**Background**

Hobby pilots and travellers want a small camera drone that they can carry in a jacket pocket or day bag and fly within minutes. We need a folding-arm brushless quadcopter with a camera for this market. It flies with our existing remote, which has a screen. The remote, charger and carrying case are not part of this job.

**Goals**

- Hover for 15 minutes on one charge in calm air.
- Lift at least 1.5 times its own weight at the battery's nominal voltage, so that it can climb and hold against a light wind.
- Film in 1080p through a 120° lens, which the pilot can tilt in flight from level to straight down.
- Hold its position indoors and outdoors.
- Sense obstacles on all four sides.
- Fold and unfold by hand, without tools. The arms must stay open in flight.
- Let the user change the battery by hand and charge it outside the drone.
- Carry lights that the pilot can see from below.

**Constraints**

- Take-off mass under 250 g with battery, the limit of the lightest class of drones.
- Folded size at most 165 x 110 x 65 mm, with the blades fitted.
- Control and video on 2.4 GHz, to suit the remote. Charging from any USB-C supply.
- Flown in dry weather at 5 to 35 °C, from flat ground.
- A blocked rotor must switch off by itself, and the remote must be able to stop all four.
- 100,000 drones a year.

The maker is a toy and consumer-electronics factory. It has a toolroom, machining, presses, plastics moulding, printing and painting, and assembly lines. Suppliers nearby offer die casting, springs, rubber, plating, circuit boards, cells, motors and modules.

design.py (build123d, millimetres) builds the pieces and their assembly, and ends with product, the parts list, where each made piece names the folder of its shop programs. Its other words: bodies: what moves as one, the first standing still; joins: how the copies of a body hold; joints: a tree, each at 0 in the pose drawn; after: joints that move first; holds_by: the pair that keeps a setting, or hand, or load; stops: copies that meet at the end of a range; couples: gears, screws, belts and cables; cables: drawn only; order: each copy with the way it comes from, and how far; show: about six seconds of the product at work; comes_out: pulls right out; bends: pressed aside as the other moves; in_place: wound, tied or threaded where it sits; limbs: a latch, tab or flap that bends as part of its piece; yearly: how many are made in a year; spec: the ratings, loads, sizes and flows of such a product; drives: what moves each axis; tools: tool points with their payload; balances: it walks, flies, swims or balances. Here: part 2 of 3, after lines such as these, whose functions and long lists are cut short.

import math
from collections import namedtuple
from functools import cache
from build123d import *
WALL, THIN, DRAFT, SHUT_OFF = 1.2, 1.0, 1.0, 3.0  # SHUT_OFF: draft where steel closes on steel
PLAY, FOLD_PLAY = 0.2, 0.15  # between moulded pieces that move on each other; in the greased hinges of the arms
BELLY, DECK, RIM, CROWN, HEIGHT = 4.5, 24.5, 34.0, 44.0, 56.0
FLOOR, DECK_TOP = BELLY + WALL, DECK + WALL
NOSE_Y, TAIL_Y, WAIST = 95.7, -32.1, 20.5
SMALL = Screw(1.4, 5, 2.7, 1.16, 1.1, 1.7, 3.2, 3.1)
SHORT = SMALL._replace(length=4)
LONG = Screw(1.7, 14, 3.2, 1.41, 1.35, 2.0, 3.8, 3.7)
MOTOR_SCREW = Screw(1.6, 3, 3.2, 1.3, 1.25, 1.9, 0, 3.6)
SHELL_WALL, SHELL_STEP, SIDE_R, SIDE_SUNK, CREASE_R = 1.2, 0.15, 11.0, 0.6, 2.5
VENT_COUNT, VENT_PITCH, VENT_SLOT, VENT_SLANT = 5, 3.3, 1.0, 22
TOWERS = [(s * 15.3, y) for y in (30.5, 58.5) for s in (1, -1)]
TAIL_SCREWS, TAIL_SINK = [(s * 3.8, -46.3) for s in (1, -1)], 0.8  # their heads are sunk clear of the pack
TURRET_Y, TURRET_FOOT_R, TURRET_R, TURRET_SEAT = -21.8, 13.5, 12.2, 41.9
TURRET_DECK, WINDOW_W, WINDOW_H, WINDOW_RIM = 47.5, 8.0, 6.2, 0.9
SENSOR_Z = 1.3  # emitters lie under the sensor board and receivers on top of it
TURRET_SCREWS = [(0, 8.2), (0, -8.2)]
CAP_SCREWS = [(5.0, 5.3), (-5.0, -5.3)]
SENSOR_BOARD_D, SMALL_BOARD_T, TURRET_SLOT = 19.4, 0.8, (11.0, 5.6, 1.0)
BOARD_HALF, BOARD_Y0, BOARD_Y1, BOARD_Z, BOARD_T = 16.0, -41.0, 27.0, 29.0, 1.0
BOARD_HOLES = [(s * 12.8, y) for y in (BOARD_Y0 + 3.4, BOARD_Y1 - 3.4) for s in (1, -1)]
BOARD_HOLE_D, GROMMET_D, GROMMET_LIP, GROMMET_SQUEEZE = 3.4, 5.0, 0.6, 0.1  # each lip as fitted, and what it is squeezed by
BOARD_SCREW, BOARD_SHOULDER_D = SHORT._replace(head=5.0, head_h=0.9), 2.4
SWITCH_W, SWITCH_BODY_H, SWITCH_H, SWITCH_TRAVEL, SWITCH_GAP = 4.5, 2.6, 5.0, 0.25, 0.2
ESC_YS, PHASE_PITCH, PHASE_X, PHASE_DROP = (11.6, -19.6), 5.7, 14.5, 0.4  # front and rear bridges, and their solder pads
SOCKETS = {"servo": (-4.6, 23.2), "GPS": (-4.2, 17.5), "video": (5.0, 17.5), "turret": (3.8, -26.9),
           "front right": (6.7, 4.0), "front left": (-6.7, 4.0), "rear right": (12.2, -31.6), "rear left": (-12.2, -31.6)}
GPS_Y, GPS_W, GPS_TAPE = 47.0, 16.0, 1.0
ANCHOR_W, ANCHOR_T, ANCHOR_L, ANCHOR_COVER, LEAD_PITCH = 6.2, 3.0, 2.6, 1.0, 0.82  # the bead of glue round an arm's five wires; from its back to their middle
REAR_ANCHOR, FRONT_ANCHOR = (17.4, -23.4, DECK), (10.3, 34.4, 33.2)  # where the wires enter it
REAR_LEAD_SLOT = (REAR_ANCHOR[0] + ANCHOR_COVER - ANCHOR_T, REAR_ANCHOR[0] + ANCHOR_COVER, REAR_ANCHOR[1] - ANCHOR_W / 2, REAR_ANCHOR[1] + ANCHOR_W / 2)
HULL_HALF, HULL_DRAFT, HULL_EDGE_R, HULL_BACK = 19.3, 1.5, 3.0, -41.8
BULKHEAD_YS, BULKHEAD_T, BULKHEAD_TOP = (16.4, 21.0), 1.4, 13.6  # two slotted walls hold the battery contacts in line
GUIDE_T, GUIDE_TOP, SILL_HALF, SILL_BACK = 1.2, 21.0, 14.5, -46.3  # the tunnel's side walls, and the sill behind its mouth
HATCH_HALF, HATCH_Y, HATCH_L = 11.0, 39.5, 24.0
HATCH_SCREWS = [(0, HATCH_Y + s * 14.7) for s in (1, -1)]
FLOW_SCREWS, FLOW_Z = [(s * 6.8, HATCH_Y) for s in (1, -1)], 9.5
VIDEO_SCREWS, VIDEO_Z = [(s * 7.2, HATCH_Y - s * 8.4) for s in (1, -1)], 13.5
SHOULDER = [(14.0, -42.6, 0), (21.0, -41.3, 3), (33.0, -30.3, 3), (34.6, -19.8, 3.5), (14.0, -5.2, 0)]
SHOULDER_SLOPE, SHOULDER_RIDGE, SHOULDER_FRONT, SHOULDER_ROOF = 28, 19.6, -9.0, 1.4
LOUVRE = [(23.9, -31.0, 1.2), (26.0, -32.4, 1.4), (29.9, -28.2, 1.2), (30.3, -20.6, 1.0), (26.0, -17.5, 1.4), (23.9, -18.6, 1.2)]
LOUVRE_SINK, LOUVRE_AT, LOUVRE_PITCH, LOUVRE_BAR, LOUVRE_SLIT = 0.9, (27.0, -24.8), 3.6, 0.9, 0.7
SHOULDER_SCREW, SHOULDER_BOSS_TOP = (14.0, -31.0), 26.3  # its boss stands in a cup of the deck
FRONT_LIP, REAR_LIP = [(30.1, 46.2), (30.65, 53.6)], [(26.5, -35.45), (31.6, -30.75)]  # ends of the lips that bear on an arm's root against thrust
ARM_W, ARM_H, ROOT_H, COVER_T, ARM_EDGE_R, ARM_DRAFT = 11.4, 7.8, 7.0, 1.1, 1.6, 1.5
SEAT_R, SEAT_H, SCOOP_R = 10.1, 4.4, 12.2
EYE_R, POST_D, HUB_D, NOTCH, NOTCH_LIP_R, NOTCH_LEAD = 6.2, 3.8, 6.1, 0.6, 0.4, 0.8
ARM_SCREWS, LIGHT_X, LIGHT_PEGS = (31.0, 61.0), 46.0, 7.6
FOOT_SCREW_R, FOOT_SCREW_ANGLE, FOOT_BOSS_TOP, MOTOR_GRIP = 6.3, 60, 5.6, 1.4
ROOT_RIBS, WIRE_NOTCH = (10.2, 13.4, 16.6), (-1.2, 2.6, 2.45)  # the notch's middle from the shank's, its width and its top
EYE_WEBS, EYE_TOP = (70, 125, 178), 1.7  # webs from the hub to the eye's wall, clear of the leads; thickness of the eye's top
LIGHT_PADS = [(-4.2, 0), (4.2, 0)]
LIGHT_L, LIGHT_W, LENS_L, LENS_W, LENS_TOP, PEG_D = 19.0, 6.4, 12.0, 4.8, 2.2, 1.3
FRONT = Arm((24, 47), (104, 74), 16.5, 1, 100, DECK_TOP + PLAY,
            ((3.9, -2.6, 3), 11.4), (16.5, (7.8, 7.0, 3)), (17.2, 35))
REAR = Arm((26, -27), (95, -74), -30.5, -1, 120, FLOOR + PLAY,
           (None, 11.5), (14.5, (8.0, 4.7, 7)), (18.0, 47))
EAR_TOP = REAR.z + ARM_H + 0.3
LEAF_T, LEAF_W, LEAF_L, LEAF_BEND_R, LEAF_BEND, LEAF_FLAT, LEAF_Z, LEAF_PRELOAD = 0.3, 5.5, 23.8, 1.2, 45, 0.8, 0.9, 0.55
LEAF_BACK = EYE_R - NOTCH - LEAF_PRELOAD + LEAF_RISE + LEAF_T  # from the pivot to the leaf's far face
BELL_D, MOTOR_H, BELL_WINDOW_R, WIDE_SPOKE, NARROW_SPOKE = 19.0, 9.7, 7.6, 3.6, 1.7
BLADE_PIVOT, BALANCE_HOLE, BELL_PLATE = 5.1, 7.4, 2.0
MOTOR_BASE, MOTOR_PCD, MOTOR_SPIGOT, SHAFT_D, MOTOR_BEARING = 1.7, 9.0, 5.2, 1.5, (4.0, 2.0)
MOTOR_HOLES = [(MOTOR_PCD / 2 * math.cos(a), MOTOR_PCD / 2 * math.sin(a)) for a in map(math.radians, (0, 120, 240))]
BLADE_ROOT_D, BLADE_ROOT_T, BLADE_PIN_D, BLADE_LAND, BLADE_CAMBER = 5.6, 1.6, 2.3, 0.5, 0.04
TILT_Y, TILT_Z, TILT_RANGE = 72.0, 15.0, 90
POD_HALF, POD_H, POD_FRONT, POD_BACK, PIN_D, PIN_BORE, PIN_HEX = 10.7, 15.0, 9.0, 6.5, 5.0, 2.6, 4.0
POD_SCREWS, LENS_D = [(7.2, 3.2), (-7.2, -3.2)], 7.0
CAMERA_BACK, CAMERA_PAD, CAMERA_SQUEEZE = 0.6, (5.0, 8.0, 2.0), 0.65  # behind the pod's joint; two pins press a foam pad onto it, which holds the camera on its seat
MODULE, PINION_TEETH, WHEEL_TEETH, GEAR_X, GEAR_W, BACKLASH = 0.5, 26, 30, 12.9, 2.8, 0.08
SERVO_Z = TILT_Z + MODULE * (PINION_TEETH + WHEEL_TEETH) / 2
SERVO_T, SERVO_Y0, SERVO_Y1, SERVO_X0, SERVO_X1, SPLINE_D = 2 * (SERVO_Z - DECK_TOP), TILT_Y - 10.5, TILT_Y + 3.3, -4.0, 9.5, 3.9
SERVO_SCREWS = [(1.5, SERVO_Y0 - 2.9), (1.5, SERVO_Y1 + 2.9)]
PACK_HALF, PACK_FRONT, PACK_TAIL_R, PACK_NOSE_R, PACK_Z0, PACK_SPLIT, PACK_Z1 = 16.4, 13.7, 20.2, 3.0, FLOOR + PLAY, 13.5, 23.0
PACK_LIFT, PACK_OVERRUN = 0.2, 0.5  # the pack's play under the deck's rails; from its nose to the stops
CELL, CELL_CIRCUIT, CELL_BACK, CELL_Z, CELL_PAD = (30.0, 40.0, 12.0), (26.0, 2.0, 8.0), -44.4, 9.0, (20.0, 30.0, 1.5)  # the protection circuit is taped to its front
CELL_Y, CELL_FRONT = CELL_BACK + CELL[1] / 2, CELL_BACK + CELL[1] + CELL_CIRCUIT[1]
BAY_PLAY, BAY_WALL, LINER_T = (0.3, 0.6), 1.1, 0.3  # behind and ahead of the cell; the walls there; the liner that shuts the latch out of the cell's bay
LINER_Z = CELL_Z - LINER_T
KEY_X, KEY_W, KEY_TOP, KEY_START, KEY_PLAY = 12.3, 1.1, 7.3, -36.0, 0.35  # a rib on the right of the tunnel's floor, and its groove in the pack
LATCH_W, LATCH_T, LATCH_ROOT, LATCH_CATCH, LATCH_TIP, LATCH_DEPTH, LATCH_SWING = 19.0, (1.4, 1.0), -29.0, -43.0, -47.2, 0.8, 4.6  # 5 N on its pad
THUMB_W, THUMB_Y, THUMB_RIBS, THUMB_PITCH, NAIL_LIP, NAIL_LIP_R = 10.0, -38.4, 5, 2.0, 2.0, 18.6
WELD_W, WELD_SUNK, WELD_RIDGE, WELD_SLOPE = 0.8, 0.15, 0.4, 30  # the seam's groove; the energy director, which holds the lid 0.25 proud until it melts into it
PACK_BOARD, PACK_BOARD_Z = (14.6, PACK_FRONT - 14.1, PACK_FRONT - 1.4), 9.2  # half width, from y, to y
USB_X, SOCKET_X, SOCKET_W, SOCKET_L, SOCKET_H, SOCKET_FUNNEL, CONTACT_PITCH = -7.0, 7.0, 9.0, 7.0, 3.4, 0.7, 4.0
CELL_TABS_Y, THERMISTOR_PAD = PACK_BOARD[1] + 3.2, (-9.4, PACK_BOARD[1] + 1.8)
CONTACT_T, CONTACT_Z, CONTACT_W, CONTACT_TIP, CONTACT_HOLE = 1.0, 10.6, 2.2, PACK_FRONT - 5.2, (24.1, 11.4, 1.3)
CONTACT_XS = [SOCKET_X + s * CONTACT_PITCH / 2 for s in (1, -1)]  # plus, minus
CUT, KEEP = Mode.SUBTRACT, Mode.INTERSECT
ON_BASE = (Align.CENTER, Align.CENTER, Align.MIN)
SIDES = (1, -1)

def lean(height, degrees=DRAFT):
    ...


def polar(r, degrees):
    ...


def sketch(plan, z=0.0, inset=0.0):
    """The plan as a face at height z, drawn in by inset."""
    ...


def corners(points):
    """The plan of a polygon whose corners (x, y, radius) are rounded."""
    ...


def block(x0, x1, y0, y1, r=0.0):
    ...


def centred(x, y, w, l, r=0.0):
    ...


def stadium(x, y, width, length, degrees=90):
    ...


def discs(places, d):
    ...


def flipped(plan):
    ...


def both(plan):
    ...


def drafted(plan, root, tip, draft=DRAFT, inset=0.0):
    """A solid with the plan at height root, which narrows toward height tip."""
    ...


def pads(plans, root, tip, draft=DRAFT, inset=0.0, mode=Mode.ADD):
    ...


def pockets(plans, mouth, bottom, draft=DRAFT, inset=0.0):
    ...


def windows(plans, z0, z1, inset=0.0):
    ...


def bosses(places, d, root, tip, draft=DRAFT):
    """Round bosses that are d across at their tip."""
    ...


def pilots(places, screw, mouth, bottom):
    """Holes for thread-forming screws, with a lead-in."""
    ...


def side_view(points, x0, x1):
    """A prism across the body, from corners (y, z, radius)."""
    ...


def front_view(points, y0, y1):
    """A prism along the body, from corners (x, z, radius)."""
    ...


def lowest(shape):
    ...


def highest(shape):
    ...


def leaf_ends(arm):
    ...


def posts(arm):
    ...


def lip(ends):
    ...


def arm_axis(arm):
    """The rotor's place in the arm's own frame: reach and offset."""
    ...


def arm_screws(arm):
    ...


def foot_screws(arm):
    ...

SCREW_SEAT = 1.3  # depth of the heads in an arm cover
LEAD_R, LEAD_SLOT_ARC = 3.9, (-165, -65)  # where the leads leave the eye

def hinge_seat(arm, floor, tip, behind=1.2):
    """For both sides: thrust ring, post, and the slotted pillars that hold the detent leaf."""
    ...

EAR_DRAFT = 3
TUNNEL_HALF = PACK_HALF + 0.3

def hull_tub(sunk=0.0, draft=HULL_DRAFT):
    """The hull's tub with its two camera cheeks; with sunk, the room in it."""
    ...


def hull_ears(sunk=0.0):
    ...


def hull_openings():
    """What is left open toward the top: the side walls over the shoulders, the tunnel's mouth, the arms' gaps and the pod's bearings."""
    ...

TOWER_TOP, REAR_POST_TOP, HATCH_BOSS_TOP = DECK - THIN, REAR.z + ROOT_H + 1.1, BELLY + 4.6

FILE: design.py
def make_lower_hull():
    with BuildPart() as hull:
        add([hull_tub(), hull_ears()])
        add([hull_tub(WALL), hull_ears(WALL)], mode=CUT)
        for opening in hull_openings():
            add(opening, mode=CUT)
        # Rear hinges; a screw through each post draws the shoulder down
        hinge_seat(REAR, FLOOR, REAR_POST_TOP, 1.7)
        bosses(posts(REAR), 4.6, BELLY + 0.1, BELLY - 0.8, 20)
        pockets(discs(posts(REAR), LONG.clear + 0.05), BELLY - 0.8, EAR_TOP + 1, 0.55)
        # Battery tunnel: sill, rails, key, and side walls that guide the pack from a flared mouth and keep the rear arms' wires off it
        pads([block(-SILL_HALF, SILL_HALF, SILL_BACK, HULL_BACK + 2, 1.5)], FLOOR, BELLY, EAR_DRAFT)
        pads(both(block(13.6, 14.8, HULL_BACK + 1, PACK_FRONT)), FLOOR - 0.1, PACK_Z0, 20)
        pads([stadium(KEY_X, (KEY_START + PACK_FRONT) / 2, KEY_W, PACK_FRONT - KEY_START)], FLOOR - 0.1, KEY_TOP)
        inner, outer = TUNNEL_HALF - 0.1, TUNNEL_HALF - 0.1 + GUIDE_T
        pads(both(corners([(inner, HULL_BACK + 3), (outer + 0.1, HULL_BACK + 0.7), (outer + 3.3, HULL_BACK + 1.5), (outer + 3.3, HULL_BACK + 2.2), (outer + 0.1, HULL_BACK + 2.2),
                           (outer + 0.1, SHOULDER_FRONT - 1.5), (outer + 0.7, SHOULDER_FRONT - 0.4), (outer + 0.7, SHOULDER_FRONT + 0.4), (inner, SHOULDER_FRONT + 0.4)])), FLOOR - 0.1, EAR_TOP, 0.55)
        tall = lean(EAR_TOP - FLOOR + 0.1, 0.55)
        pads(both(block(inner + tall, outer + 0.1 - tall, HULL_BACK + 3.4, SHOULDER_FRONT - 2.5)), EAR_TOP, GUIDE_TOP, 0.55)
        with BuildPart(mode=Mode.PRIVATE) as walls:
            # Ramped side ribs, and the bulkhead with its stops; a second wall ahead of it steadies the contacts
            pads([plan for y in (-1, 8) for plan in both(corners([(inner, y + 0.55), (inner, y - 0.2), (inner + 1.6, y - 1.8), (HULL_HALF + 1, y - 1.8), (HULL_HALF + 1, y + 0.55)]))], BELLY, BULKHEAD_TOP, 0.6)
            pads([centred(0, BULKHEAD_YS[0], 2 * HULL_HALF, BULKHEAD_T + 0.1), *both(block(12.2, 13.4, PACK_FRONT + PACK_OVERRUN, BULKHEAD_YS[0]))], BELLY, BULKHEAD_TOP, 0.6)
            pads([centred(SOCKET_X, BULKHEAD_YS[1], CONTACT_PITCH + 5, BULKHEAD_T + 0.1), block(SOCKET_X - 0.55, SOCKET_X + 0.55, *BULKHEAD_YS)], BELLY, BULKHEAD_TOP, 0.6)
            bosses(TOWERS, LONG.room + 2 * THIN, BELLY, DECK, 0.6)
            # Two ribs keep the tilt wheel on its hexagon
            pads([block(GEAR_X + GEAR_W + 0.4, HULL_HALF + 1, TILT_Y + s * 2.6, TILT_Y + s * 3.85) for s in SIDES], BELLY, TILT_Z + 3, 0.6)
            add(hull_tub(WALL / 2), mode=KEEP)
        add(walls.part)
        pockets([centred(x, y, CONTACT_T + 0.1, 3) for x in CONTACT_XS for y in BULKHEAD_YS], BULKHEAD_TOP, CONTACT_Z, 0.6)
        pockets(discs(TOWERS, LONG.room + 2 * lean(TOWER_TOP - BELLY, 0.6)), BELLY, TOWER_TOP, 0.6)
        windows(discs(TOWERS, LONG.clear), TOWER_TOP, DECK)
        # Hatch for the belly cover
        bosses(HATCH_SCREWS, SMALL.boss, FLOOR - 0.1, HATCH_BOSS_TOP)
        pilots(HATCH_SCREWS, SMALL, BELLY, HATCH_BOSS_TOP + 0.1)
        windows([centred(0, HATCH_Y, 2 * HATCH_HALF, HATCH_L, 2)], BELLY - 1, FLOOR + 0.1)
        # A notch for the thumb, between the two ledges that the latch catches on
        windows([block(-THUMB_W / 2 - 0.8, THUMB_W / 2 + 0.8, SILL_BACK - 3, THUMB_Y + 2.5, 1.5), block(-LATCH_W / 2 - 0.5, LATCH_W / 2 + 0.5, LATCH_CATCH - 0.1, LATCH_CATCH + 4.2, 0.3)], BELLY - 1, FLOOR + 0.1)
    return hull.part


def shoulder_roof(sunk=0.0):
    """All that lies under the right shoulder's sloping roof."""
    x = SHOULDER_RIDGE - lean(sunk, SHOULDER_SLOPE / 2)
    return front_view([(5, 0), (40, 0), (40, DECK - sunk - lean(40 - x, SHOULDER_SLOPE)), (x, DECK - sunk), (5, DECK - sunk)], -50, 0)


def through_roof(plan, *levels):
    """A solid through the plan as it lies on the sloping roof, at levels of (sunk, inset)."""
    faces = [(drafted(plan, EAR_TOP, DECK + 2, 0, inset) & shoulder_roof(sunk)).faces().sort_by(lambda f: f.normal_at().Z)[-1] for sunk, inset in levels]
    return Solid.make_loft([face.outer_wire() for face in faces], ruled=True)


SHOULDER_OPEN = [block(0, TUNNEL_HALF + 0.4, -50, 0), block(0, 40, SHOULDER_FRONT - 0.2, 0)]


@cache
def shoulder():
    pivot, eye_top, post_top = [REAR.pivot], REAR.z + ROOT_H + FOLD_PLAY, REAR_POST_TOP
    with BuildPart() as fittings:
        bosses(pivot, HUB_D, DECK, eye_top, 0.6)
        bosses(leaf_ends(REAR)[:2], 1.8, DECK, REAR.z + LEAF_Z + LEAF_W + PLAY)
        add(shoulder_roof(SHOULDER_ROOF - 0.3), mode=KEEP)
    backing = drafted(corners(LOUVRE), DECK, EAR_TOP, DRAFT, -0.9) - shoulder_roof(LOUVRE_SINK + THIN)
    louvre = through_roof(corners(LOUVRE), (-0.2, -0.2), (LOUVRE_SINK, 0.3))
    with BuildPart() as slit:
        pads([corners(LOUVRE)], EAR_TOP + 1, DECK, 0, 0.05)
        pads([[(x - LOUVRE_SLIT, y + LOUVRE_SLIT / 2, r) for x, y, r in corners(LOUVRE)], block(20, 28.6, -29.4, -10), block(20, 35, -21.4, -10)], EAR_TOP, DECK, 0, mode=CUT)
        add(shoulder_roof(LOUVRE_SINK + THIN + 0.05), mode=CUT)
    bars = [through_roof(stadium(LOUVRE_AT[0], LOUVRE_AT[1] + k * LOUVRE_PITCH, LOUVRE_BAR, 12, -VENT_SLANT), (-0.3, 0.25), (LOUVRE_SINK + THIN + 0.1, -0.6)) for k in (-1, 0, 1)]
    with BuildPart() as cap:
        pads([corners(SHOULDER)], EAR_TOP, DECK + 1, 2)
        add(shoulder_roof(), mode=KEEP)
        roof = max(cap.faces().filter_by(lambda f: 0.5 < f.normal_at().Z < 0.99), key=lambda f: f.area)
        fillet([e for e in cap.edges() if e.bounding_box().min.Z > EAR_TOP + 1 and e.bounding_box().size.X + e.bounding_box().size.Y > 1
                and e.center().X > SHOULDER_RIDGE + 0.1 and e in roof.edges()], 0.7)
        add((drafted(corners(SHOULDER), EAR_TOP, DECK, 2, 1.1) & shoulder_roof(SHOULDER_ROOF)) - backing, mode=CUT)
        # Open toward the pack and the hull's wall, with a notch for the leads and a tab for the deck's screw
        pockets(SHOULDER_OPEN, EAR_TOP, DECK + 1, SHUT_OFF)
        windows([block(10, REAR_LEAD_SLOT[1], *REAR_LEAD_SLOT[2:], 1.0)], DECK - 2, DECK + 1)
        pads([block(SHOULDER_SCREW[0] - 2.6, TUNNEL_HALF + 1, SHOULDER_SCREW[1] - 4.3, SHOULDER_SCREW[1] + 4.3, 1)], DECK - WALL, DECK, 0)
        bosses([SHOULDER_SCREW], SMALL.boss, DECK, SHOULDER_BOSS_TOP)
        pads([lip(REAR_LIP)], EAR_TOP + 0.1, eye_top)
        add(louvre.fuse(slit.part).cut(*bars), mode=CUT)
        add(fittings.part)
        pockets(discs(pivot, POST_D + 0.1), eye_top, post_top)
        pilots(pivot, LONG, post_top, BELLY - 0.8 + LONG.length + 0.6)
        pilots([SHOULDER_SCREW], SHORT, SHOULDER_BOSS_TOP, DECK - WALL - 0.1)
    return cap.part


def make_right_shoulder():
    with BuildPart() as piece:
        add(shoulder())
    return piece.part


def make_left_shoulder():
    with BuildPart() as piece:
        add(shoulder().mirror(Plane.YZ))
    return piece.part


def make_belly_cover():
    with BuildPart() as cover:
        pads([centred(0, HATCH_Y, 2 * HATCH_HALF + 2.4, HATCH_L + 10.6, 4)], BELLY, BELLY - WALL, 2)
        fillet(lowest(cover), 0.5)
        pads([centred(0, HATCH_Y, 2 * HATCH_HALF - 0.3, HATCH_L - 0.3, 1.9)], BELLY, FLOOR, 3)
        pockets([centred(0, HATCH_Y, 2 * HATCH_HALF - 2.3, HATCH_L - 2.3, 0.9)], FLOOR, BELLY, 3)
        bosses([(0, HATCH_Y)], 8, BELLY - 0.5, BELLY - WALL - 0.6, 30)
        bosses(FLOW_SCREWS, SMALL.boss, BELLY - 0.1, FLOW_Z)
        pilots(FLOW_SCREWS, SMALL, FLOW_Z, BELLY - 0.3)
        bosses(VIDEO_SCREWS, SMALL.boss, BELLY - 0.1, VIDEO_Z)
        pilots(VIDEO_SCREWS, SMALL, VIDEO_Z, BELLY + 1)
        vents = [stadium(-s * 1.9, HATCH_Y - s * y, 1.0, 12.6, 0) for s in SIDES for y in (5.5, 7.6, 9.7)]
        windows(vents + discs(HATCH_SCREWS, SMALL.clear) + discs([(0, HATCH_Y)], 5.3), BELLY - 3, BELLY + 0.1)
    return cover.part


# Camera pod, drawn about its tilt axis (x), each half with its depth along +z

POD = centred(0, 0, 2 * POD_HALF, POD_H, 3.6)
POD_FRONT_CUP, POD_BACK_CUP = (POD_FRONT, 5, 1.4), (POD_BACK, 3, 3.0)  # depth, draft, edge radius
POD_SEAT = 2.0  # from the pod's joint to the screw heads
CAMERA_FACE = POD_FRONT - 1.1


def pod_cup(depth, draft, edge, sunk=0.0):
    with BuildPart() as cup:
        pads([POD], 0, depth - sunk, draft, sunk)
        fillet(highest(cup), max(edge - sunk, 0.3))
    return cup.part


def pod_pins():
    """Half of each pivot pin: the left one is hollow for the lead, the right one ends in a hexagon for the wheel."""
    with BuildPart() as pins:
        with BuildSketch(Plane.YZ.offset(-GEAR_X)):
            Circle(PIN_D / 2)
        extrude(amount=2 * GEAR_X)
        with BuildSketch(Plane.YZ.offset(GEAR_X)):
            RegularPolygon(PIN_HEX / 2, 6, major_radius=False)
        extrude(amount=GEAR_W + 0.3)
        chamfer(pins.faces().sort_by(Axis.X)[-1].edges(), 0.3)
        split(bisect_by=Plane.XY)
    return pins.part


def pod_shell(depth, draft, edge):
    add(pod_cup(depth, draft, edge))
    add(pod_pins())
    add(pod_cup(depth, draft, edge, 1.1), mode=CUT)
    add(Plane.YZ * drafted([(0, 0, PIN_BORE / 2)], 0, -GEAR_X - 1, 0), mode=CUT)


def make_pod_front():
    """Opens toward -z; in the drone its z points forward and its y down."""
    screws = [(x, -z) for x, z in POD_SCREWS]
    with BuildPart() as front:
        pod_shell(*POD_FRONT_CUP)
        bosses([(0, 0)], LENS_D + 2.4, POD_FRONT - 0.1, POD_FRONT + 0.7, 20)
        windows(discs([(0, 0)], LENS_D + 0.15), POD_FRONT - 2, POD_FRONT + 1)
        with BuildPart(mode=Mode.PRIVATE) as inside:
            bosses(screws, SMALL.boss, POD_FRONT, 0)
            pads([block(x - 0.6, x + 0.6, s * 4.2, s * 7.5) for s in SIDES for x in (-2.4, 2.4)], POD_FRONT, 1.2)
            add(pod_cup(*POD_FRONT_CUP, 0.5), mode=KEEP)
        add(inside.part)
        pilots(screws, SMALL, 0, POD_FRONT - WALL)
    return front.part


def make_pod_back():
    """Opens toward -z; in the drone its z points back and its y up."""
    with BuildPart() as back:
        pod_shell(*POD_BACK_CUP)
        with BuildPart(mode=Mode.PRIVATE) as inside:
            bosses(POD_SCREWS, SMALL.room + 1.8, POD_BACK, 0)
            bosses([(0, 3), (0, -3)], 1.8, POD_BACK, CAMERA_BACK + CAMERA_PAD[2] - CAMERA_SQUEEZE)
            pads([block(-s * 4.6, -s * 5.8, s * 4.8, s * POD_H / 2) for s in SIDES], POD_BACK, 0)
            add(pod_cup(*POD_BACK_CUP, 0.5), mode=KEEP)
        add(inside.part)
        pads([block(-s * 4.72, -s * 5.68, s * 4.95, s * (POD_H / 2 - 1.25)) for s in SIDES], 0, -1.0, 3)  # lugs that set the halves
        pockets(discs(POD_SCREWS, SMALL.room + 0.15), POD_BACK + 0.1, POD_SEAT)
        windows(discs(POD_SCREWS, SMALL.clear), 0, POD_SEAT)
    return back.part


def gear_face(teeth):
    """Involute teeth of 20 degrees; a tooth points along +x."""
    pitch, angle = MODULE * teeth / 2, math.radians(20)
    base, root, tip = pitch * math.cos(angle), pitch - 1.25 * MODULE, pitch + MODULE
    involute = lambda r: math.tan(a := math.acos(min(base / r, 1))) - a
    half = lambda r: math.degrees((math.pi * MODULE / 2 - BACKLASH) / (2 * pitch) + involute(pitch) - involute(r))
    edges = []
    for k in range(teeth):
        at = lambda r, s, turn=360 * k / teeth: polar(r, turn + s * half(r))
        following = polar(root, 360 * (k + 1) / teeth - half(root))
        edges += [Edge.make_three_point_arc(at(root, -1), at(pitch, -1), at(tip, -1)), Edge.make_line(at(tip, -1), at(tip, 1)),
                  Edge.make_three_point_arc(at(tip, 1), at(pitch, 1), at(root, 1)), Edge.make_line(at(root, 1), following)]
    return Face(Wire(edges))


def spline_face(grown=0.0):
    with BuildSketch() as spline:
        Circle(SPLINE_D / 2 + grown)
        with Locations((SPLINE_D / 2 - 0.45 + grown, 0)):
            Rectangle(2, SPLINE_D, align=(Align.MIN, Align.CENTER), mode=CUT)
    return spline.sketch


def gear_web(teeth, hub):
    extrude(gear_face(teeth), GEAR_W, dir=(0, 0, 1))
    with BuildSketch(Plane.XY, Plane.XY.offset(GEAR_W)) as web:
        Circle(MODULE * teeth / 2 - 1.9)
        Circle(hub / 2, mode=CUT)
    extrude(web.sketch, 0.7, both=True, mode=CUT)


def make_tilt_wheel():
    with BuildPart() as wheel:
        gear_web(WHEEL_TEETH, 7.2)
        with BuildSketch():
            RegularPolygon(PIN_HEX / 2 - 0.045, 6, major_radius=False, rotation=30)
        extrude(amount=GEAR_W, mode=CUT)
    return wheel.part


PINION_WEB = 1.0


def make_tilt_pinion():
    with BuildPart() as pinion:
        gear_web(PINION_TEETH, 6.4)
        extrude(spline_face(0.02), GEAR_W - PINION_WEB, mode=CUT)
        windows(discs([(0, 0)], SMALL.clear), 0, GEAR_W)
    return pinion.part


def make_servo_strap():
    (x, y0), (_, y1) = SERVO_SCREWS
    with BuildPart() as strap:
        extrude(sketch(stadium(x, (y0 + y1) / 2, 7, y1 - y0 + 5)), WALL, dir=(0, 0, 1))
        pads([block(x + s * 2.4, x + s * 3.4, y0 + 2.5, y1 - 2.5) for s in SIDES], WALL, WALL + 1.0, 3)
        windows(discs(SERVO_SCREWS, SMALL.clear), 0, WALL)
    return strap.part


# Battery pack

def pack_plan():
    r = 3.0
    right = [(PACK_HALF - r, TAIL_Y - math.sqrt((PACK_TAIL_R - r) ** 2 - (PACK_HALF - r) ** 2), r), (PACK_HALF - PACK_NOSE_R, PACK_FRONT - PACK_NOSE_R, PACK_NOSE_R)]
    return [(0, TAIL_Y, PACK_TAIL_R), *right, *flipped(right)]


def pack_cup(floor, sunk=0.0):
    way = math.copysign(1, floor - PACK_SPLIT)
    with BuildPart() as cup:
        pads([pack_plan()], PACK_SPLIT, floor - way * sunk, DRAFT, sunk)
        if not sunk:
            fillet(highest(cup) if way > 0 else lowest(cup), 1.2)
    return cup.part


PACK_BOARD_TOP = PACK_BOARD_Z + SMALL_BOARD_T
PACK_BOARD_PEGS = [(s * 12.4, PACK_BOARD[1] + 2.2) for s in SIDES]
PACK_MOUTHS = [centred(x, PACK_FRONT, width, 4) for x, width in ((USB_X, SOCKET_W + 0.7), (0, 1.6), (SOCKET_X, SOCKET_W + 0.7))]


BAY_ENDS = [CELL_BACK - BAY_PLAY[0] - BAY_WALL / 2, CELL_FRONT + BAY_PLAY[1] + BAY_WALL / 2]
KEY_GROOVE = block(KEY_X - KEY_W / 2 - KEY_PLAY, KEY_X + KEY_W / 2 + KEY_PLAY, KEY_START - 1.5, PACK_FRONT + 2)


def weld_seam(width, height, draft):
    """A ridge under the middle of the lid's rim, all round but for the mouths."""
    with BuildPart() as seam:
        pads([pack_plan()], PACK_SPLIT, PACK_SPLIT - height, draft, (THIN - width) / 2)
        pockets([pack_plan()], PACK_SPLIT - height, PACK_SPLIT, draft, (THIN + width) / 2 - lean(height, draft))
        windows([centred(0, PACK_FRONT, 2 * SOCKET_X + SOCKET_W + 1.4, 6)], PACK_Z0, PACK_Z1)
    return seam.part


def liner_corners():
    """Square at the front, and round where it follows the tail."""
    half, radius = CELL[0] / 2 - 0.2, PACK_TAIL_R - THIN - 0.3
    apex = TAIL_Y - radius * math.sqrt(2)
    right = [(half, apex + half, 1.5), (half, CELL_FRONT + 0.3, 1.5)]
    return [(0, apex, radius), *right, *flipped(right)]


def latch_plan(grown=0.0, root=LATCH_ROOT):
    right = [(LATCH_W / 2 + grown, LATCH_TIP - grown, 0.5 + grown), (LATCH_W / 2 + grown, root, 0)]
    return corners(right + flipped(right))


def latch_tongue():
    """It thins toward its tip. Two ramped catches flank the ribbed thumb pad."""
    low = FLOOR - LATCH_DEPTH
    with BuildPart() as tongue:
        add(side_view([(LATCH_TIP, PACK_Z0), (LATCH_ROOT, PACK_Z0), (LATCH_ROOT, PACK_Z0 + LATCH_T[0]), (LATCH_TIP, PACK_Z0 + LATCH_T[1])], -LATCH_W, LATCH_W))
        pads([latch_plan()], PACK_Z0, LINER_Z, 0, mode=KEEP)
        for s in SIDES:
            add(side_view([(LATCH_CATCH, low), (LATCH_CATCH + 0.9, low), (LATCH_CATCH + 3.5, PACK_Z0), (LATCH_CATCH, PACK_Z0)], s * (THUMB_W / 2 + 1.3), s * LATCH_W / 2))
        pads([centred(0, THUMB_Y - k * THUMB_PITCH, THUMB_W, 1.0) for k in range(THUMB_RIBS)], PACK_Z0, BELLY + 0.3, 5)
    return tongue.part


def make_pack_tray():
    inner, chamber = PACK_Z0 + THIN, LATCH_W / 2 + 1
    with BuildPart() as tray:
        add(pack_cup(PACK_Z0))
        add([pack_cup(PACK_Z0, THIN), weld_seam(WELD_W, WELD_SUNK, 45)], mode=CUT)
        with BuildPart(mode=Mode.PRIVATE) as inside:
            # The latch's chamber, ribs under the liner, the key's channel, and the wall between cell and board
            pads([latch_plan(1.9, LATCH_ROOT + THIN)], inner - 0.1, LINER_Z, 0)
            pads([block(-chamber - 0.9, -chamber, LATCH_ROOT, BAY_ENDS[1]), block(-0.45, 0.45, LATCH_ROOT + 0.5, BAY_ENDS[1]),
                  block(chamber, 2 * KEY_X - chamber, KEY_START - 2.5, PACK_FRONT)], inner - 0.1, LINER_Z, 0)
            pads([centred(0, BAY_ENDS[1], 2 * PACK_HALF, BAY_WALL + 0.1)], inner - 0.1, PACK_SPLIT - 0.2, 0.6)
            add(pack_cup(PACK_Z0, THIN / 2), mode=KEEP)
        add(inside.part)
        pockets([KEY_GROOVE], PACK_Z0, KEY_TOP + 0.4)
        # Seats and pegs for the board
        pads([block(-13.5, -12.6, PACK_BOARD[2] - 5, PACK_BOARD[2] - 1)], inner - 0.1, PACK_BOARD_Z)
        pads([block(12.6, 13.5, PACK_BOARD[2] - 5, PACK_BOARD[2] - 1)], LINER_Z - 0.1, PACK_BOARD_Z)
        bosses(PACK_BOARD_PEGS[:1], 2.6, LINER_Z - 0.1, PACK_BOARD_Z)
        bosses(PACK_BOARD_PEGS[1:], 2.6, inner - 0.1, PACK_BOARD_Z)
        bosses(PACK_BOARD_PEGS, PEG_D, PACK_BOARD_Z, PACK_BOARD_TOP + 0.8)
        # Latch; the thumb that presses it hooks on a lip behind it and draws the pack out
        windows([latch_plan(1)], PACK_Z0 - 1, LINER_Z)
        add(latch_tongue())
        with BuildSketch(Plane.XY.offset(PACK_Z0 + 0.3)):
            SlotArc(Edge.make_circle(NAIL_LIP_R, Plane((0, TAIL_Y, 0)), -114, -66), 1.2)
        extrude(amount=-NAIL_LIP - 0.3)
        # Mouths of the USB-C socket, the charging light and the blade socket
        pockets(PACK_MOUTHS, PACK_SPLIT, PACK_BOARD_TOP - 0.2, SHUT_OFF)
    return tray.part

def pack_lid(seam):
    with BuildPart() as lid:
        add(pack_cup(PACK_Z1))
        add(pack_cup(PACK_Z1, THIN), mode=CUT)
        # Lugs that set the lid in the tray
        for reach, root, tip, inset in ((0.45, PACK_Z1 - 0.5, PACK_SPLIT, 0), (0, PACK_SPLIT, PACK_SPLIT - 1.2, 0.1)):
            side, tail, nose = PACK_HALF - THIN, TAIL_Y - PACK_TAIL_R + THIN, PACK_FRONT - THIN
            pads(both(block(side - 1.6, side + reach, nose - 7.6, nose - 6.4)) + both(block(12.0, 13.2, nose - 1.6, nose + reach)) + [block(-0.6, 0.6, tail - reach, tail + 1.6)], root, tip, 0.6, inset)
        # Walls across both ends of the cell, notched for its leads
        with BuildPart(mode=Mode.PRIVATE) as walls:
            pads([centred(0, y, 2 * PACK_HALF, BAY_WALL + 0.1) for y in BAY_ENDS], PACK_Z1 - 0.5, PACK_SPLIT + 0.1, 0.6)
            add(pack_cup(PACK_Z1, THIN / 2), mode=KEEP)
            pockets([centred(x, BAY_ENDS[1], 1.8, 3) for x in (*CONTACT_XS, THERMISTOR_PAD[0])], PACK_SPLIT, PACK_SPLIT + 2.2, SHUT_OFF)
        add(walls.part)
        # A pin over the board, and a rib that backs the liner where the latch's tip meets it
        bosses([(0, PACK_BOARD[2] - 3.7)], 1.6, PACK_Z1 - 0.5, PACK_BOARD_TOP + 0.1, 0.6)
        pads([block(-0.65, 0.65, LATCH_TIP - 0.6, BAY_ENDS[0])], PACK_Z1 - 0.5, CELL_Z + 0.1, 0.6)
        add(seam)
    return lid.part


def energy_director():
    return weld_seam(2 * lean(WELD_RIDGE, WELD_SLOPE) + 0.04, WELD_RIDGE, WELD_SLOPE)


def make_pack_lid():
    """As welded: the energy director has melted down into the tray's groove."""
    return pack_lid(weld_seam(WELD_W, WELD_SUNK, 45))


def make_cell_liner():
    with BuildPart() as liner:
        extrude(sketch(corners(liner_corners())), LINER_T, dir=(0, 0, 1))
    return liner.part


def make_pack_board():
    with BuildPart() as board:
        extrude(sketch(block(-PACK_BOARD[0], PACK_BOARD[0], *PACK_BOARD[1:], 1.5)), SMALL_BOARD_T, dir=(0, 0, 1))
        windows(discs(PACK_BOARD_PEGS, PEG_D + PLAY), 0, SMALL_BOARD_T)
    return board.part


def contact_corners():
    """The blade, a foot that lies between the two walls, and the solder tag, as (y, z, radius) of the drone."""
    y0, y1, z, back = BULKHEAD_YS[0] + BULKHEAD_T / 2 + 0.1, BULKHEAD_YS[1] - BULKHEAD_T / 2 - 0.1, CONTACT_Z, CONTACT_HOLE[0] + 2.2
    tag, neck = BULKHEAD_YS[1] + BULKHEAD_T / 2 + 0.3, BULKHEAD_YS[0] - BULKHEAD_T / 2 - 0.5
    return [(CONTACT_TIP, z, 0.9), (y0, z, 0.2), (y0, z - 1.6, 0.5), (y1, z - 1.6, 0.5), (y1, z, 0.2), (tag, z, 0.3), (tag, z - 1.6, 0.5), (back, z - 1.6, 0.8),
            (back, BULKHEAD_TOP, 0.8), (neck, BULKHEAD_TOP, 0.4), (neck, z + CONTACT_W, 0.35), (CONTACT_TIP, z + CONTACT_W, 0.9)]


def make_battery_contact():
    with BuildPart() as contact:
        extrude(sketch(corners(contact_corners())), CONTACT_T, dir=(0, 0, 1))
        windows(discs([CONTACT_HOLE[:2]], CONTACT_HOLE[2]), 0, CONTACT_T)
    return contact.part


def foam_pad(w, l, t):
    with BuildPart() as pad:
        with BuildSketch():
            RectangleRounded(w, l, 1.5)
        extrude(amount=t)
    return pad.part


def make_cell_pad():
    return foam_pad(*CELL_PAD)


def make_camera_pad():
    return foam_pad(*CAMERA_PAD)


def make_gps_tape():
    return foam_pad(GPS_W - 2, GPS_W - 2, GPS_TAPE)


def make_main_board():
    with BuildPart() as board:
        extrude(sketch(block(-BOARD_HALF, BOARD_HALF, BOARD_Y0, BOARD_Y1, 2.5)), BOARD_T, dir=(0, 0, 1))
        with Locations(*[(x, y, BOARD_T) for x, y in BOARD_HOLES]):
            Hole(BOARD_HOLE_D / 2)
    return board.part



def pan_screw(screw, point):
    r, head = screw.d / 2, screw.head / 2
    with BuildPart() as piece:
        with BuildSketch(Plane.XZ):
            Polygon((0, -screw.length), (r - point[0], -screw.length), (r, point[1] - screw.length), (r, 0), (head, 0), (head, screw.head_h * 0.5),
                    (head * 0.68, screw.head_h), (0, screw.head_h), align=None)
        revolve(axis=Axis.Z)
        pockets([centred(0, 0, 0.4, head), centred(0, 0, head, 0.4)], screw.head_h, screw.head_h * 0.45, 0)
    return piece.part


def make_small_screw():
    return pan_screw(SMALL, (0.55, 1.12))


def make_short_screw():
    return pan_screw(SHORT, (0.55, 1.12))


def make_long_screw():
    return pan_screw(LONG, (0.7, 1.36))


def make_motor_screw():
    return pan_screw(MOTOR_SCREW, (0.2, 0.19))


def make_board_screw():
    """Thread-forming shoulder screw with a wide flat head; the shoulder's face is z = 0."""
    r, head, under = BOARD_SCREW.d / 2, BOARD_SCREW.head / 2, BOARD_T + 2 * GROMMET_LIP
    top = under + BOARD_SCREW.head_h
    with BuildPart() as screw:
        with BuildSketch(Plane.XZ):
            Polygon((0, -BOARD_SCREW.length), (r - 0.3, -BOARD_SCREW.length), (r, 0.6 - BOARD_SCREW.length), (r, 0), (BOARD_SHOULDER_D / 2, 0), (BOARD_SHOULDER_D / 2, under),
                    (head, under), (head, top - 0.4), (head - 0.4, top), (0, top), align=None)
        revolve(axis=Axis.Z)
        pockets([centred(0, 0, 0.4, 1.7), centred(0, 0, 1.7, 0.4)], top, under, 0)
    return screw.part


BLADE_PIN_L = BLADE_ROOT_T + 0.15


def make_blade_screw():
    """Shoulder screw; the shoulder's face is z = 0."""
    with BuildPart() as screw:
        with BuildSketch(Plane.XZ):
            Polygon((0, -BELL_PLATE), (0.6, -BELL_PLATE), (0.8, 0.2 - BELL_PLATE), (0.8, 0), (BLADE_PIN_D / 2, 0), (BLADE_PIN_D / 2, BLADE_PIN_L), (1.9, BLADE_PIN_L), (1.9, BLADE_PIN_L + 0.5),
                    (1.5, BLADE_PIN_L + 0.8), (0, BLADE_PIN_L + 0.8), align=None)
        revolve(axis=Axis.Z)
        pockets([centred(0, 0, 0.4, 1.7), centred(0, 0, 1.7, 0.4)], BLADE_PIN_L + 0.8, BLADE_PIN_L + 0.1, 0)
    return screw.part


STATOR_Z, STATOR_H, STATOR_R, STATOR_TEETH, MAGNETS = 2.6, 4.0, 7.5, 9, 12
BEARING_ZS = (-0.3, 5.6)


def make_motor_base():
    with BuildPart() as base:
        with BuildSketch():
            Circle(3.7)
            with PolarLocations(MOTOR_PCD / 4, 3):
                SlotCenterToCenter(MOTOR_PCD / 2, 3.6)
        extrude(amount=MOTOR_BASE)
        pads(discs([(0, 0)], MOTOR_SPIGOT), -0.8, BEARING_ZS[1] + MOTOR_BEARING[1] - 0.2, 0)
        windows(discs(MOTOR_HOLES, MOTOR_SCREW.d) + discs([(0, 0)], 3.2), -1, MOTOR_H)
        windows(discs([(0, 0)], MOTOR_BEARING[0]), -1, BEARING_ZS[0] + MOTOR_BEARING[1])
        windows(discs([(0, 0)], MOTOR_BEARING[0]), BEARING_ZS[1], MOTOR_H)
    return base.part


def make_motor_stator():
    """Nine laminated teeth with their windings."""
    with BuildPart() as stator:
        with BuildSketch(Plane.XY.offset(STATOR_Z)):
            Circle(STATOR_R)
            Circle(STATOR_R - 0.6, mode=CUT)
            with PolarLocations(STATOR_R, STATOR_TEETH, 180 / STATOR_TEETH):
                Rectangle(2, 1.1, mode=CUT)
            with PolarLocations(5, STATOR_TEETH):
                Rectangle(4.2, 1.1)
            Circle(3.6)
            Circle(MOTOR_SPIGOT / 2, mode=CUT)
        extrude(amount=STATOR_H)
        coil = Plane.YZ * drafted(centred(0, STATOR_Z + STATOR_H / 2, 2.6, STATOR_H + 1.0, 1.1), 3.9, 6.6, 0)
        with PolarLocations(0, STATOR_TEETH):
            add(coil)
    return stator.part


def make_motor_bearing():
    with BuildPart() as bearing:
        Cylinder(MOTOR_BEARING[0] / 2, MOTOR_BEARING[1], align=ON_BASE)
        Hole(SHAFT_D / 2)
    return bearing.part


def make_motor_bell():
    """Bell with its twelve magnets, shaft and clip; the wide spoke lies along x."""
    plate, skirt = MOTOR_H - BELL_PLATE, STATOR_Z - 0.6
    with BuildPart() as bell:
        pads(discs([(0, 0)], BELL_D), skirt, MOTOR_H, 0)
        fillet(highest(bell), 1.1)
        windows(discs([(0, 0)], BELL_D - 1.2), 0, plate)
        with BuildSketch(Plane.XY.offset(STATOR_Z)):
            Circle(BELL_D / 2 - 0.6)
            Circle(STATOR_R + 0.25, mode=CUT)
            with PolarLocations(STATOR_R + 1, MAGNETS):
                Rectangle(3, 0.7, mode=CUT)
        extrude(amount=STATOR_H)
        with BuildSketch(Plane.XY.offset(plate)) as openings:
            Circle(BELL_WINDOW_R)
            Rectangle(BELL_D, WIDE_SPOKE, mode=CUT)
            Rectangle(NARROW_SPOKE, BELL_D, mode=CUT)
            fillet(openings.vertices(), 0.9)
        extrude(amount=BELL_PLATE, mode=CUT)
        with BuildSketch(Plane.XZ):
            top = BEARING_ZS[1] + MOTOR_BEARING[1]
            Polygon((0, BEARING_ZS[0] - 0.7), (SHAFT_D / 2, BEARING_ZS[0] - 0.7), (SHAFT_D / 2, BEARING_ZS[0] - 0.4), (1.3, BEARING_ZS[0] - 0.4), (1.3, BEARING_ZS[0] - 0.05),
                    (SHAFT_D / 2, BEARING_ZS[0] - 0.05), (SHAFT_D / 2, top), (1.3, top), (1.3, plate), (0, plate), align=None)
        revolve(axis=Axis.Z)
        windows(discs([(s * BLADE_PIVOT, 0) for s in SIDES], MOTOR_SCREW.d) + discs([(s * BALANCE_HOLE, 0) for s in SIDES], 1.2), plate, MOTOR_H)
        windows(discs([(0, 0)], 2.0), plate + 0.3, MOTOR_H)
    return bell.part


SPLINE_X = GEAR_X - 0.8  # where the servo's output leaves its case


def make_servo_case():
    """Drawn about its output, which points along +x."""
    with BuildPart() as case:
        add(Plane.YZ * drafted(block(SERVO_Y0 - TILT_Y, SERVO_Y1 - TILT_Y, -SERVO_T / 2, SERVO_T / 2, 0.6), SERVO_X0, SERVO_X1, 0))
        add(Plane.YZ * drafted([(-4, 0, 2), (0, 0, SERVO_T / 2 - 0.2)], SERVO_X1, SPLINE_X - 0.1, 0))
        add(Plane.YZ * drafted([(0, 0, SPLINE_D / 2 + 0.03)], SERVO_X1, SPLINE_X, 0), mode=CUT)
    return case.part


SPLINE_L = GEAR_X + GEAR_W - PINION_WEB - SERVO_X1


def make_servo_output():
    with BuildPart() as output:
        Cylinder(SPLINE_D / 2, SPLINE_X - SERVO_X1, align=ON_BASE)
        extrude(spline_face(), SPLINE_L)
        windows(discs([(0, 0)], SMALL.pilot), SPLINE_L - 4.6, SPLINE_L)
    return output.part


def make_camera_module():
    """Looks along +z."""
    with BuildPart() as camera:
        pads([centred(0, 0, 8.5, 8.5, 0.5)], -CAMERA_BACK, 3.4, 0)
        pads(discs([(0, 0)], 8.4), 3.4, CAMERA_FACE, 0)
        pads(discs([(0, 0)], LENS_D), CAMERA_FACE, POD_FRONT + 0.4, 0)
        pockets(discs([(0, 0)], LENS_D - 1.4), POD_FRONT + 0.4, POD_FRONT - 0.4, 55)
    return camera.part


def make_flow_camera():
    with BuildPart() as flow:
        pads([centred(0, 0, 17.6, 8, 1)], 0, SMALL_BOARD_T, 0)
        pads([centred(0, 0, 7, 7, 0.5)], -2.6, 0, 0)
        pads(discs([(0, 0)], 5), BELLY - WALL - FLOW_Z - 0.2, -2.6, 0)
        windows(discs([(x, y - HATCH_Y) for x, y in FLOW_SCREWS], SMALL.clear), 0, 1)
    return flow.part


def make_video_module():
    with BuildPart() as video:
        pads([centred(0, 0, 20, 22, 2)], 0, SMALL_BOARD_T, 0)
        pads([centred(0, 0, 15, 11.5, 0.5)], 0, SMALL_BOARD_T + 1.8, 0)
        pads([centred(s * 3.5, s * 8.6, 7, 3.4) for s in SIDES], 0, SMALL_BOARD_T + 2.6, 0)
        windows(discs([(x, y - HATCH_Y) for x, y in VIDEO_SCREWS], SMALL.clear), 0, 1)
    return video.part


def make_gps_module():
    with BuildPart() as gps:
        pads([centred(0, 0, GPS_W - 2, GPS_W - 2, 0.5)], 0, 1.8, 0)
        pads([centred(0, 0, GPS_W, GPS_W, 0.5)], 1.8, 2.6, 0)
        pads([centred(0, 0, GPS_W - 1, GPS_W - 1, 2)], 2.6, 4.6, 0)
        pads(discs([(0, 1.2)], 1.8), 4.6, 5.2, 30)
    return gps.part


def make_cell():
    with BuildPart() as cell:
        Box(*CELL, align=ON_BASE)
        fillet(cell.edges(), 1.5)
        with Locations((0, CELL[1] / 2, CELL[2] / 2)):
            Box(*CELL_CIRCUIT, align=(Align.CENTER, Align.MIN, Align.CENTER))
    return cell.part


def make_blade_socket():
    with BuildPart() as socket:
        pads([block(-SOCKET_W / 2, SOCKET_W / 2, -SOCKET_L, 0)], 0, SOCKET_H, 0)
        half, mouth = CONTACT_T / 2, CONTACT_T / 2 + SOCKET_FUNNEL  # each sprung slot opens in a funnel
        slot = [(half, 0.7 - SOCKET_L), (half, -1.4), (mouth, 0), (-mouth, 0), (-half, -1.4), (-half, 0.7 - SOCKET_L)]
        windows([corners([(x + s * CONTACT_PITCH / 2, y) for x, y in slot]) for s in SIDES], CONTACT_Z - PACK_BOARD_TOP - 0.35, CONTACT_Z - PACK_BOARD_TOP + CONTACT_W + 0.35)
    return socket.part


def make_board_grommet():
    with BuildPart() as grommet:
        pads(discs([(0, 0)], GROMMET_D), -GROMMET_LIP - GROMMET_SQUEEZE, BOARD_T + GROMMET_LIP + GROMMET_SQUEEZE, 0)
        windows(discs([(0, 0)], GROMMET_D + 1), 0, BOARD_T)
        pads(discs([(0, 0)], BOARD_HOLE_D), 0, BOARD_T, 0)
        windows(discs([(0, 0)], BOARD_SHOULDER_D), -1, 3)
    return grommet.part


def make_lead_anchor():
    """A bead of glue round five wires, which lie side by side along x and run along z; its back faces -y."""
    with BuildPart() as bead:
        pads([block(-ANCHOR_W / 2, ANCHOR_W / 2, -ANCHOR_COVER, ANCHOR_T - ANCHOR_COVER, 1.0)], 0, ANCHOR_L, 0)
        fillet(highest(bead), 0.5)
        windows([stadium(0, 0, PHASE_D, 4 * LEAD_PITCH + PHASE_D, 0)], 0, ANCHOR_L)
    return bead.part


def make_switch_body():
    with BuildPart() as body:
        Box(SWITCH_W, SWITCH_W, SWITCH_BODY_H, align=ON_BASE)
        windows(discs([(0, 0)], 2.5), 1.0 - SWITCH_TRAVEL, SWITCH_BODY_H)
    return body.part


def make_switch_plunger():
    with BuildPart() as plunger:
        pads(discs([(0, 0)], 2.44), 1.0, SWITCH_H, 0)
    return plunger.part


# Where the copies stand

FLIP = Rot(180, 0, 0)
Limb = namedtuple("Limb", "name arm side spoke spin")  # spoke: direction of the bell's wide spoke; spin: 1 is counter-clockwise from above
LIMBS = [Limb("front right", FRONT, 1, 122, 1), Limb("front left", FRONT, -1, 62, -1), Limb("rear right", REAR, 1, 59, -1), Limb("rear left", REAR, -1, 121, 1)]


def heading(limb):
    return limb.arm.sweep if limb.side > 0 else 180 - limb.arm.sweep


def hand(limb):
    return limb.side * limb.arm.hand


def on_arm(limb, x=0.0, y=0.0, z=0.0):
    return Pos(limb.side * limb.arm.pivot[0], limb.arm.pivot[1], limb.arm.z) * Rot(0, 0, heading(limb)) * Pos(x, y * hand(limb), z)


def on_seat(limb):
    return on_arm(limb, *arm_axis(limb.arm), SEAT_H)


def on_bell(limb):
    return on_seat(limb) * Rot(0, 0, limb.spoke - heading(limb))


def blade_places(limb):
    return [on_bell(limb) * Rot(0, 0, turn) * Pos(BLADE_PIVOT, 0, MOTOR_H) for turn in (0, 180)]


def on_light(limb, z=0.0):
    return on_arm(limb, LIGHT_X, arm_axis(limb.arm)[1], z)


def leaf_place(limb):
    origin = (limb.side * (limb.arm.pivot[0] - LEAF_BACK), limb.arm.pivot[1], limb.arm.z + LEAF_Z + LEAF_W / 2)
    return Plane(origin, x_dir=(0, 1, 0), z_dir=(limb.side, 0, 0)).location


ON_TILT = Pos(0, TILT_Y, TILT_Z)
ON_SERVO = Pos(0, TILT_Y, SERVO_Z)
ALONG_X = Rot(0, 90, 0)  # z along +x, x downward
ON_TURRET = Pos(0, TURRET_Y, TURRET_DECK)
BOARD_TOP = BOARD_Z + BOARD_T


def anchor_place(limb):
    if limb.arm is FRONT:
        x, y, z = FRONT_ANCHOR
        return Plane((limb.side * x, y + ANCHOR_L / 2, z), x_dir=(1, 0, 0), z_dir=(0, -1, 0)).location
    return Pos(limb.side * REAR_ANCHOR[0], *REAR_ANCHOR[1:]) * Rot(0, 0, 90 * limb.side)


SMALL_SCREWS = {
    **{limb.name: [on_arm(limb, x, y, z) * FLIP for places, z in ((arm_screws, SCREW_SEAT), (foot_screws, 0)) for x, y in places(limb.arm)] for limb in LIMBS},
    "pod": [ON_TILT * Pos(x, -POD_SEAT, z) * Rot(90, 0, 0) for x, z in POD_SCREWS],
    "strap": [Pos(x, y, DECK_TOP + SERVO_T + WALL) for x, y in SERVO_SCREWS],
    "cap": [ON_TURRET * Pos(x, y, SENSOR_Z - 1.1) * FLIP for x, y in CAP_SCREWS],
    "turret": [Pos(x, TURRET_Y + y, TURRET_SEAT - SHELL_WALL) * FLIP for x, y in TURRET_SCREWS],
    "flow": [Pos(x, y, FLOW_Z + SMALL_BOARD_T) for x, y in FLOW_SCREWS],
    "video": [Pos(x, y, VIDEO_Z + SMALL_BOARD_T) for x, y in VIDEO_SCREWS],
    "belly": [Pos(x, y, BELLY - WALL) * FLIP for x, y in HATCH_SCREWS],
    "pinion": [ON_SERVO * Pos(GEAR_X + GEAR_W, 0, 0) * ALONG_X],
}
LONG_SCREWS = ([Pos(x, y, BELLY - 0.8) * FLIP for x, y in posts(REAR)] + [Pos(x, y, DECK - THIN) * FLIP for x, y in TOWERS]
               + [Pos(x, y, DECK + TAIL_SINK) * FLIP for x, y in TAIL_SCREWS])
MOTOR_SCREWS = [on_seat(limb) * Pos(x, y, -MOTOR_GRIP) * FLIP for limb in LIMBS for x, y in MOTOR_HOLES]


def named(piece, first, count=1):
    return [f"{piece}-{first + k}" for k in range(count)]


def screws(group):
    before = sum(len(places) for places in list(SMALL_SCREWS.values())[:list(SMALL_SCREWS).index(group)])
    return named("Small screw", before + 1, len(SMALL_SCREWS[group]))


def point(place):
    return [round(v, 3) for v in place.position]


def arm_name(limb, what="arm"):
    return f"{limb.name.capitalize()} {what}-1"


def blades(k):
    spin = LIMBS[k].spin
    return named("Blade CCW" if spin > 0 else "Blade CW", 1 + 2 * sum(limb.spin == spin for limb in LIMBS[:k]), 2)


def motor(k):
    return [f"Motor base-{k + 1}", f"Motor stator-{k + 1}", *named("Motor bearing", 2 * k + 1, 2)]


UP, DOWN = [0, 0, 1], [0, 0, -1]


def put(copies, way=UP, travel=20):
    return {"put": [copies] if isinstance(copies, str) else copies, "from": way, "travel": travel}


def arm_group(k, limb):
    return {"group": f"{limb.name} arm", "steps": [
        {"put": [arm_name(limb)]}, put([*motor(k), f"Motor bell-{k + 1}"]), put(named("Motor screw", 3 * k + 1, 3), DOWN), put(f"Light board-{k + 1}", DOWN),
        put(f"Light lens-{k + 1}", DOWN), put(arm_name(limb, "cover"), DOWN), put(screws(limb.name), DOWN)]}


def rotor_across(limb):
    """The turn that sets a bell's wide spoke square to its arm, with the first blade trailing the root by a quarter turn."""
    return math.remainder((heading(limb) + 180 - limb.spoke) * limb.spin - 90, 360)


def blades_stowed(limb):
    return {f"{limb.name} blade 1": 90, f"{limb.name} blade 2": -90}


def stowed(limb):
    return {f"{limb.name} rotor": rotor_across(limb), **blades_stowed(limb)}


# Leads

PHASE_D, LIGHT_D, SIGNAL_D, BATTERY_D, BEND = 0.8, 0.6, 0.8, 1.6, 3.6  # BEND: radius in diameters
PLUG_Z = BOARD_TOP + 2.5


def lead(d, colour, *runs):
    """A cable through runs of (body, corners), with every corner rounded."""
    path = [(body, Vector(p)) for body, places in runs for p in places]
    legs = [b - a for (_, a), (_, b) in zip(path, path[1:])]
    wanted = [0] + [lean(BEND * d, a.get_angle(b) / 2) for a, b in zip(legs, legs[1:])] + [0]
    share = [leg.length / max(a + b, leg.length) for leg, a, b in zip(legs, wanted, wanted[1:])]
    cut = [size * min(share[max(k - 1, 0):k + 1]) for k, size in enumerate(wanted)]
    through = []
    for k, leg in enumerate(legs):
        way = leg.normalized()
        start, end = (path[k][0], path[k][1] + way * cut[k]), (path[k + 1][0], path[k + 1][1] - way * cut[k + 1])
        ends = [start, end] if (end[1] - start[1]).length > 0.3 else [end if k == len(legs) - 1 else start]
        through += [[body, [round(v, 2) for v in p], [round(v, 3) for v in way]] for body, p in ends]
    return {"d": d, "finish": f"{colour} rubber", "through": through}


def round_eye(lane):
    """In the arm's frame: a wire winds round the hub, clockwise from above, and climbs out through the slot. Lane 0 lies lowest."""
    floor, leaves, climb = COVER_T + (0.5, 1.3, 2.1, 2.8, 3.4)[lane], -151 + 18 * lane, 4.2 if lane < 3 else 3.0
    run = math.sqrt(2 * climb * (ROOT_H - EYE_TOP / 2 - floor))
    rise = lambda a: max(run - math.radians(a - leaves) * LEAD_R, 0) ** 2 / (2 * climb)
    steps = 4 - lane // 2
    return [(*polar(LEAD_R + 0.1, a), floor + rise(a)) for a in (-22 + (leaves + 8) * k / steps for k in range(steps + 1))]


def along_arm(arm, lane):
    """From the stator (lanes 0 to 2) or the light board (3, 4) to the root."""
    reach, offset = arm_axis(arm)
    if lane < 3:
        y, side = offset - 3.85 + 0.82 * lane, offset - 0.85 + 0.85 * lane
        start = [(reach - 5.4, side, SEAT_H + STATOR_Z - 0.5), (reach - 8.4, side, 2.1), (reach - 13.8, y, 2.7), (LIGHT_X + 13, y, 3.6), (ARM_SCREWS[0] - 3.5, y, 3.6)]
    else:
        x, y = LIGHT_X + LIGHT_PADS[4 - lane][0], offset + (2.2 if lane == 4 else -2.2)
        start = [(x, offset, LENS_TOP + SMALL_BOARD_T), (x, offset, 5.3), (x - 4, y, 5.3), (ARM_SCREWS[0] - 2.5, y, 5.3)]
    y, z = offset + WIRE_NOTCH[0] + (-0.82, 0, 0.82, -0.41, 0.41)[lane], COVER_T + (0.42 if lane < 3 else 1.05)
    return start + [(ROOT_RIBS[-1] + 2.0, y, z), (ROOT_RIBS[0] - 2.0, y, z)]


def phase_pad(limb, k):
    """The solder pads of a bridge, counted from the front."""
    return PHASE_X, ESC_YS[limb.arm is REAR] + (1 - k) * PHASE_PITCH - limb.side * PHASE_DROP


def from_eye(limb, lane):
    """The way of a right-hand wire from the eye to the main board. A bow ahead of its anchor gives the slack that folding takes; beyond the anchor it lies still."""
    aside, front = (lane - 2) * LEAD_PITCH, limb.arm is FRONT
    x, y = SOCKETS[limb.name.replace("left", "right")]
    pin = (3.5 - lane) * hand(limb)  # the light sockets aren't mirrored: on each, the red wire goes to pin 1 and the black one to pin 2
    end = (*phase_pad(limb, 2 - lane), BOARD_TOP) if lane < 3 else (x + pin, y + (-1.3 if front else 1.3), PLUG_Z)
    if front:
        (x, y, z), top = FRONT_ANCHOR, (35.2, 34.2, 33.2, 36.2, 37.0)[lane]
        way = [(18.5, 47.5 - lane, 37.5), (x + aside - 1.5, 50.5 - 1.2 * lane, 37.5), (x + aside, y + 4.5, z), (x + aside, y - 3.5, z), (x + aside, y - 9, top)]
    else:
        (x, y, z), top = REAR_ANCHOR, (35.4, 34.2, 35.0, 36.4, 37.2)[lane]
        way = [(20.6 - 0.1 * lane, y - 7.0 + 1.7 * lane, 15.8 + 0.1 * lane), (x + 1.9, y + aside - 4, 20.2), (x, y + aside, z - 1.6), (x, y + aside, z + ANCHOR_L + 1.2),
               (x - 0.6 * (lane == 0), y + aside - 8.5 * (lane == 0), top)]
    return way + [(*end[:2], top), end]


def arm_leads(limb):
    return [lead(PHASE_D if lane < 3 else LIGHT_D, colour, (f"{limb.name} arm", [on_arm(limb, *p).position for p in along_arm(limb.arm, lane) + round_eye(lane)]),
                 ("airframe", [(limb.side * x, y, z) for x, y, z in from_eye(limb, lane)])) for lane, colour in enumerate(("black", "white", "red", "black", "red"))]


def down_into(socket, z):
    return [(*SOCKETS[socket], z), (*SOCKETS[socket], PLUG_Z)]


VIDEO_TOP = VIDEO_Z + SMALL_BOARD_T
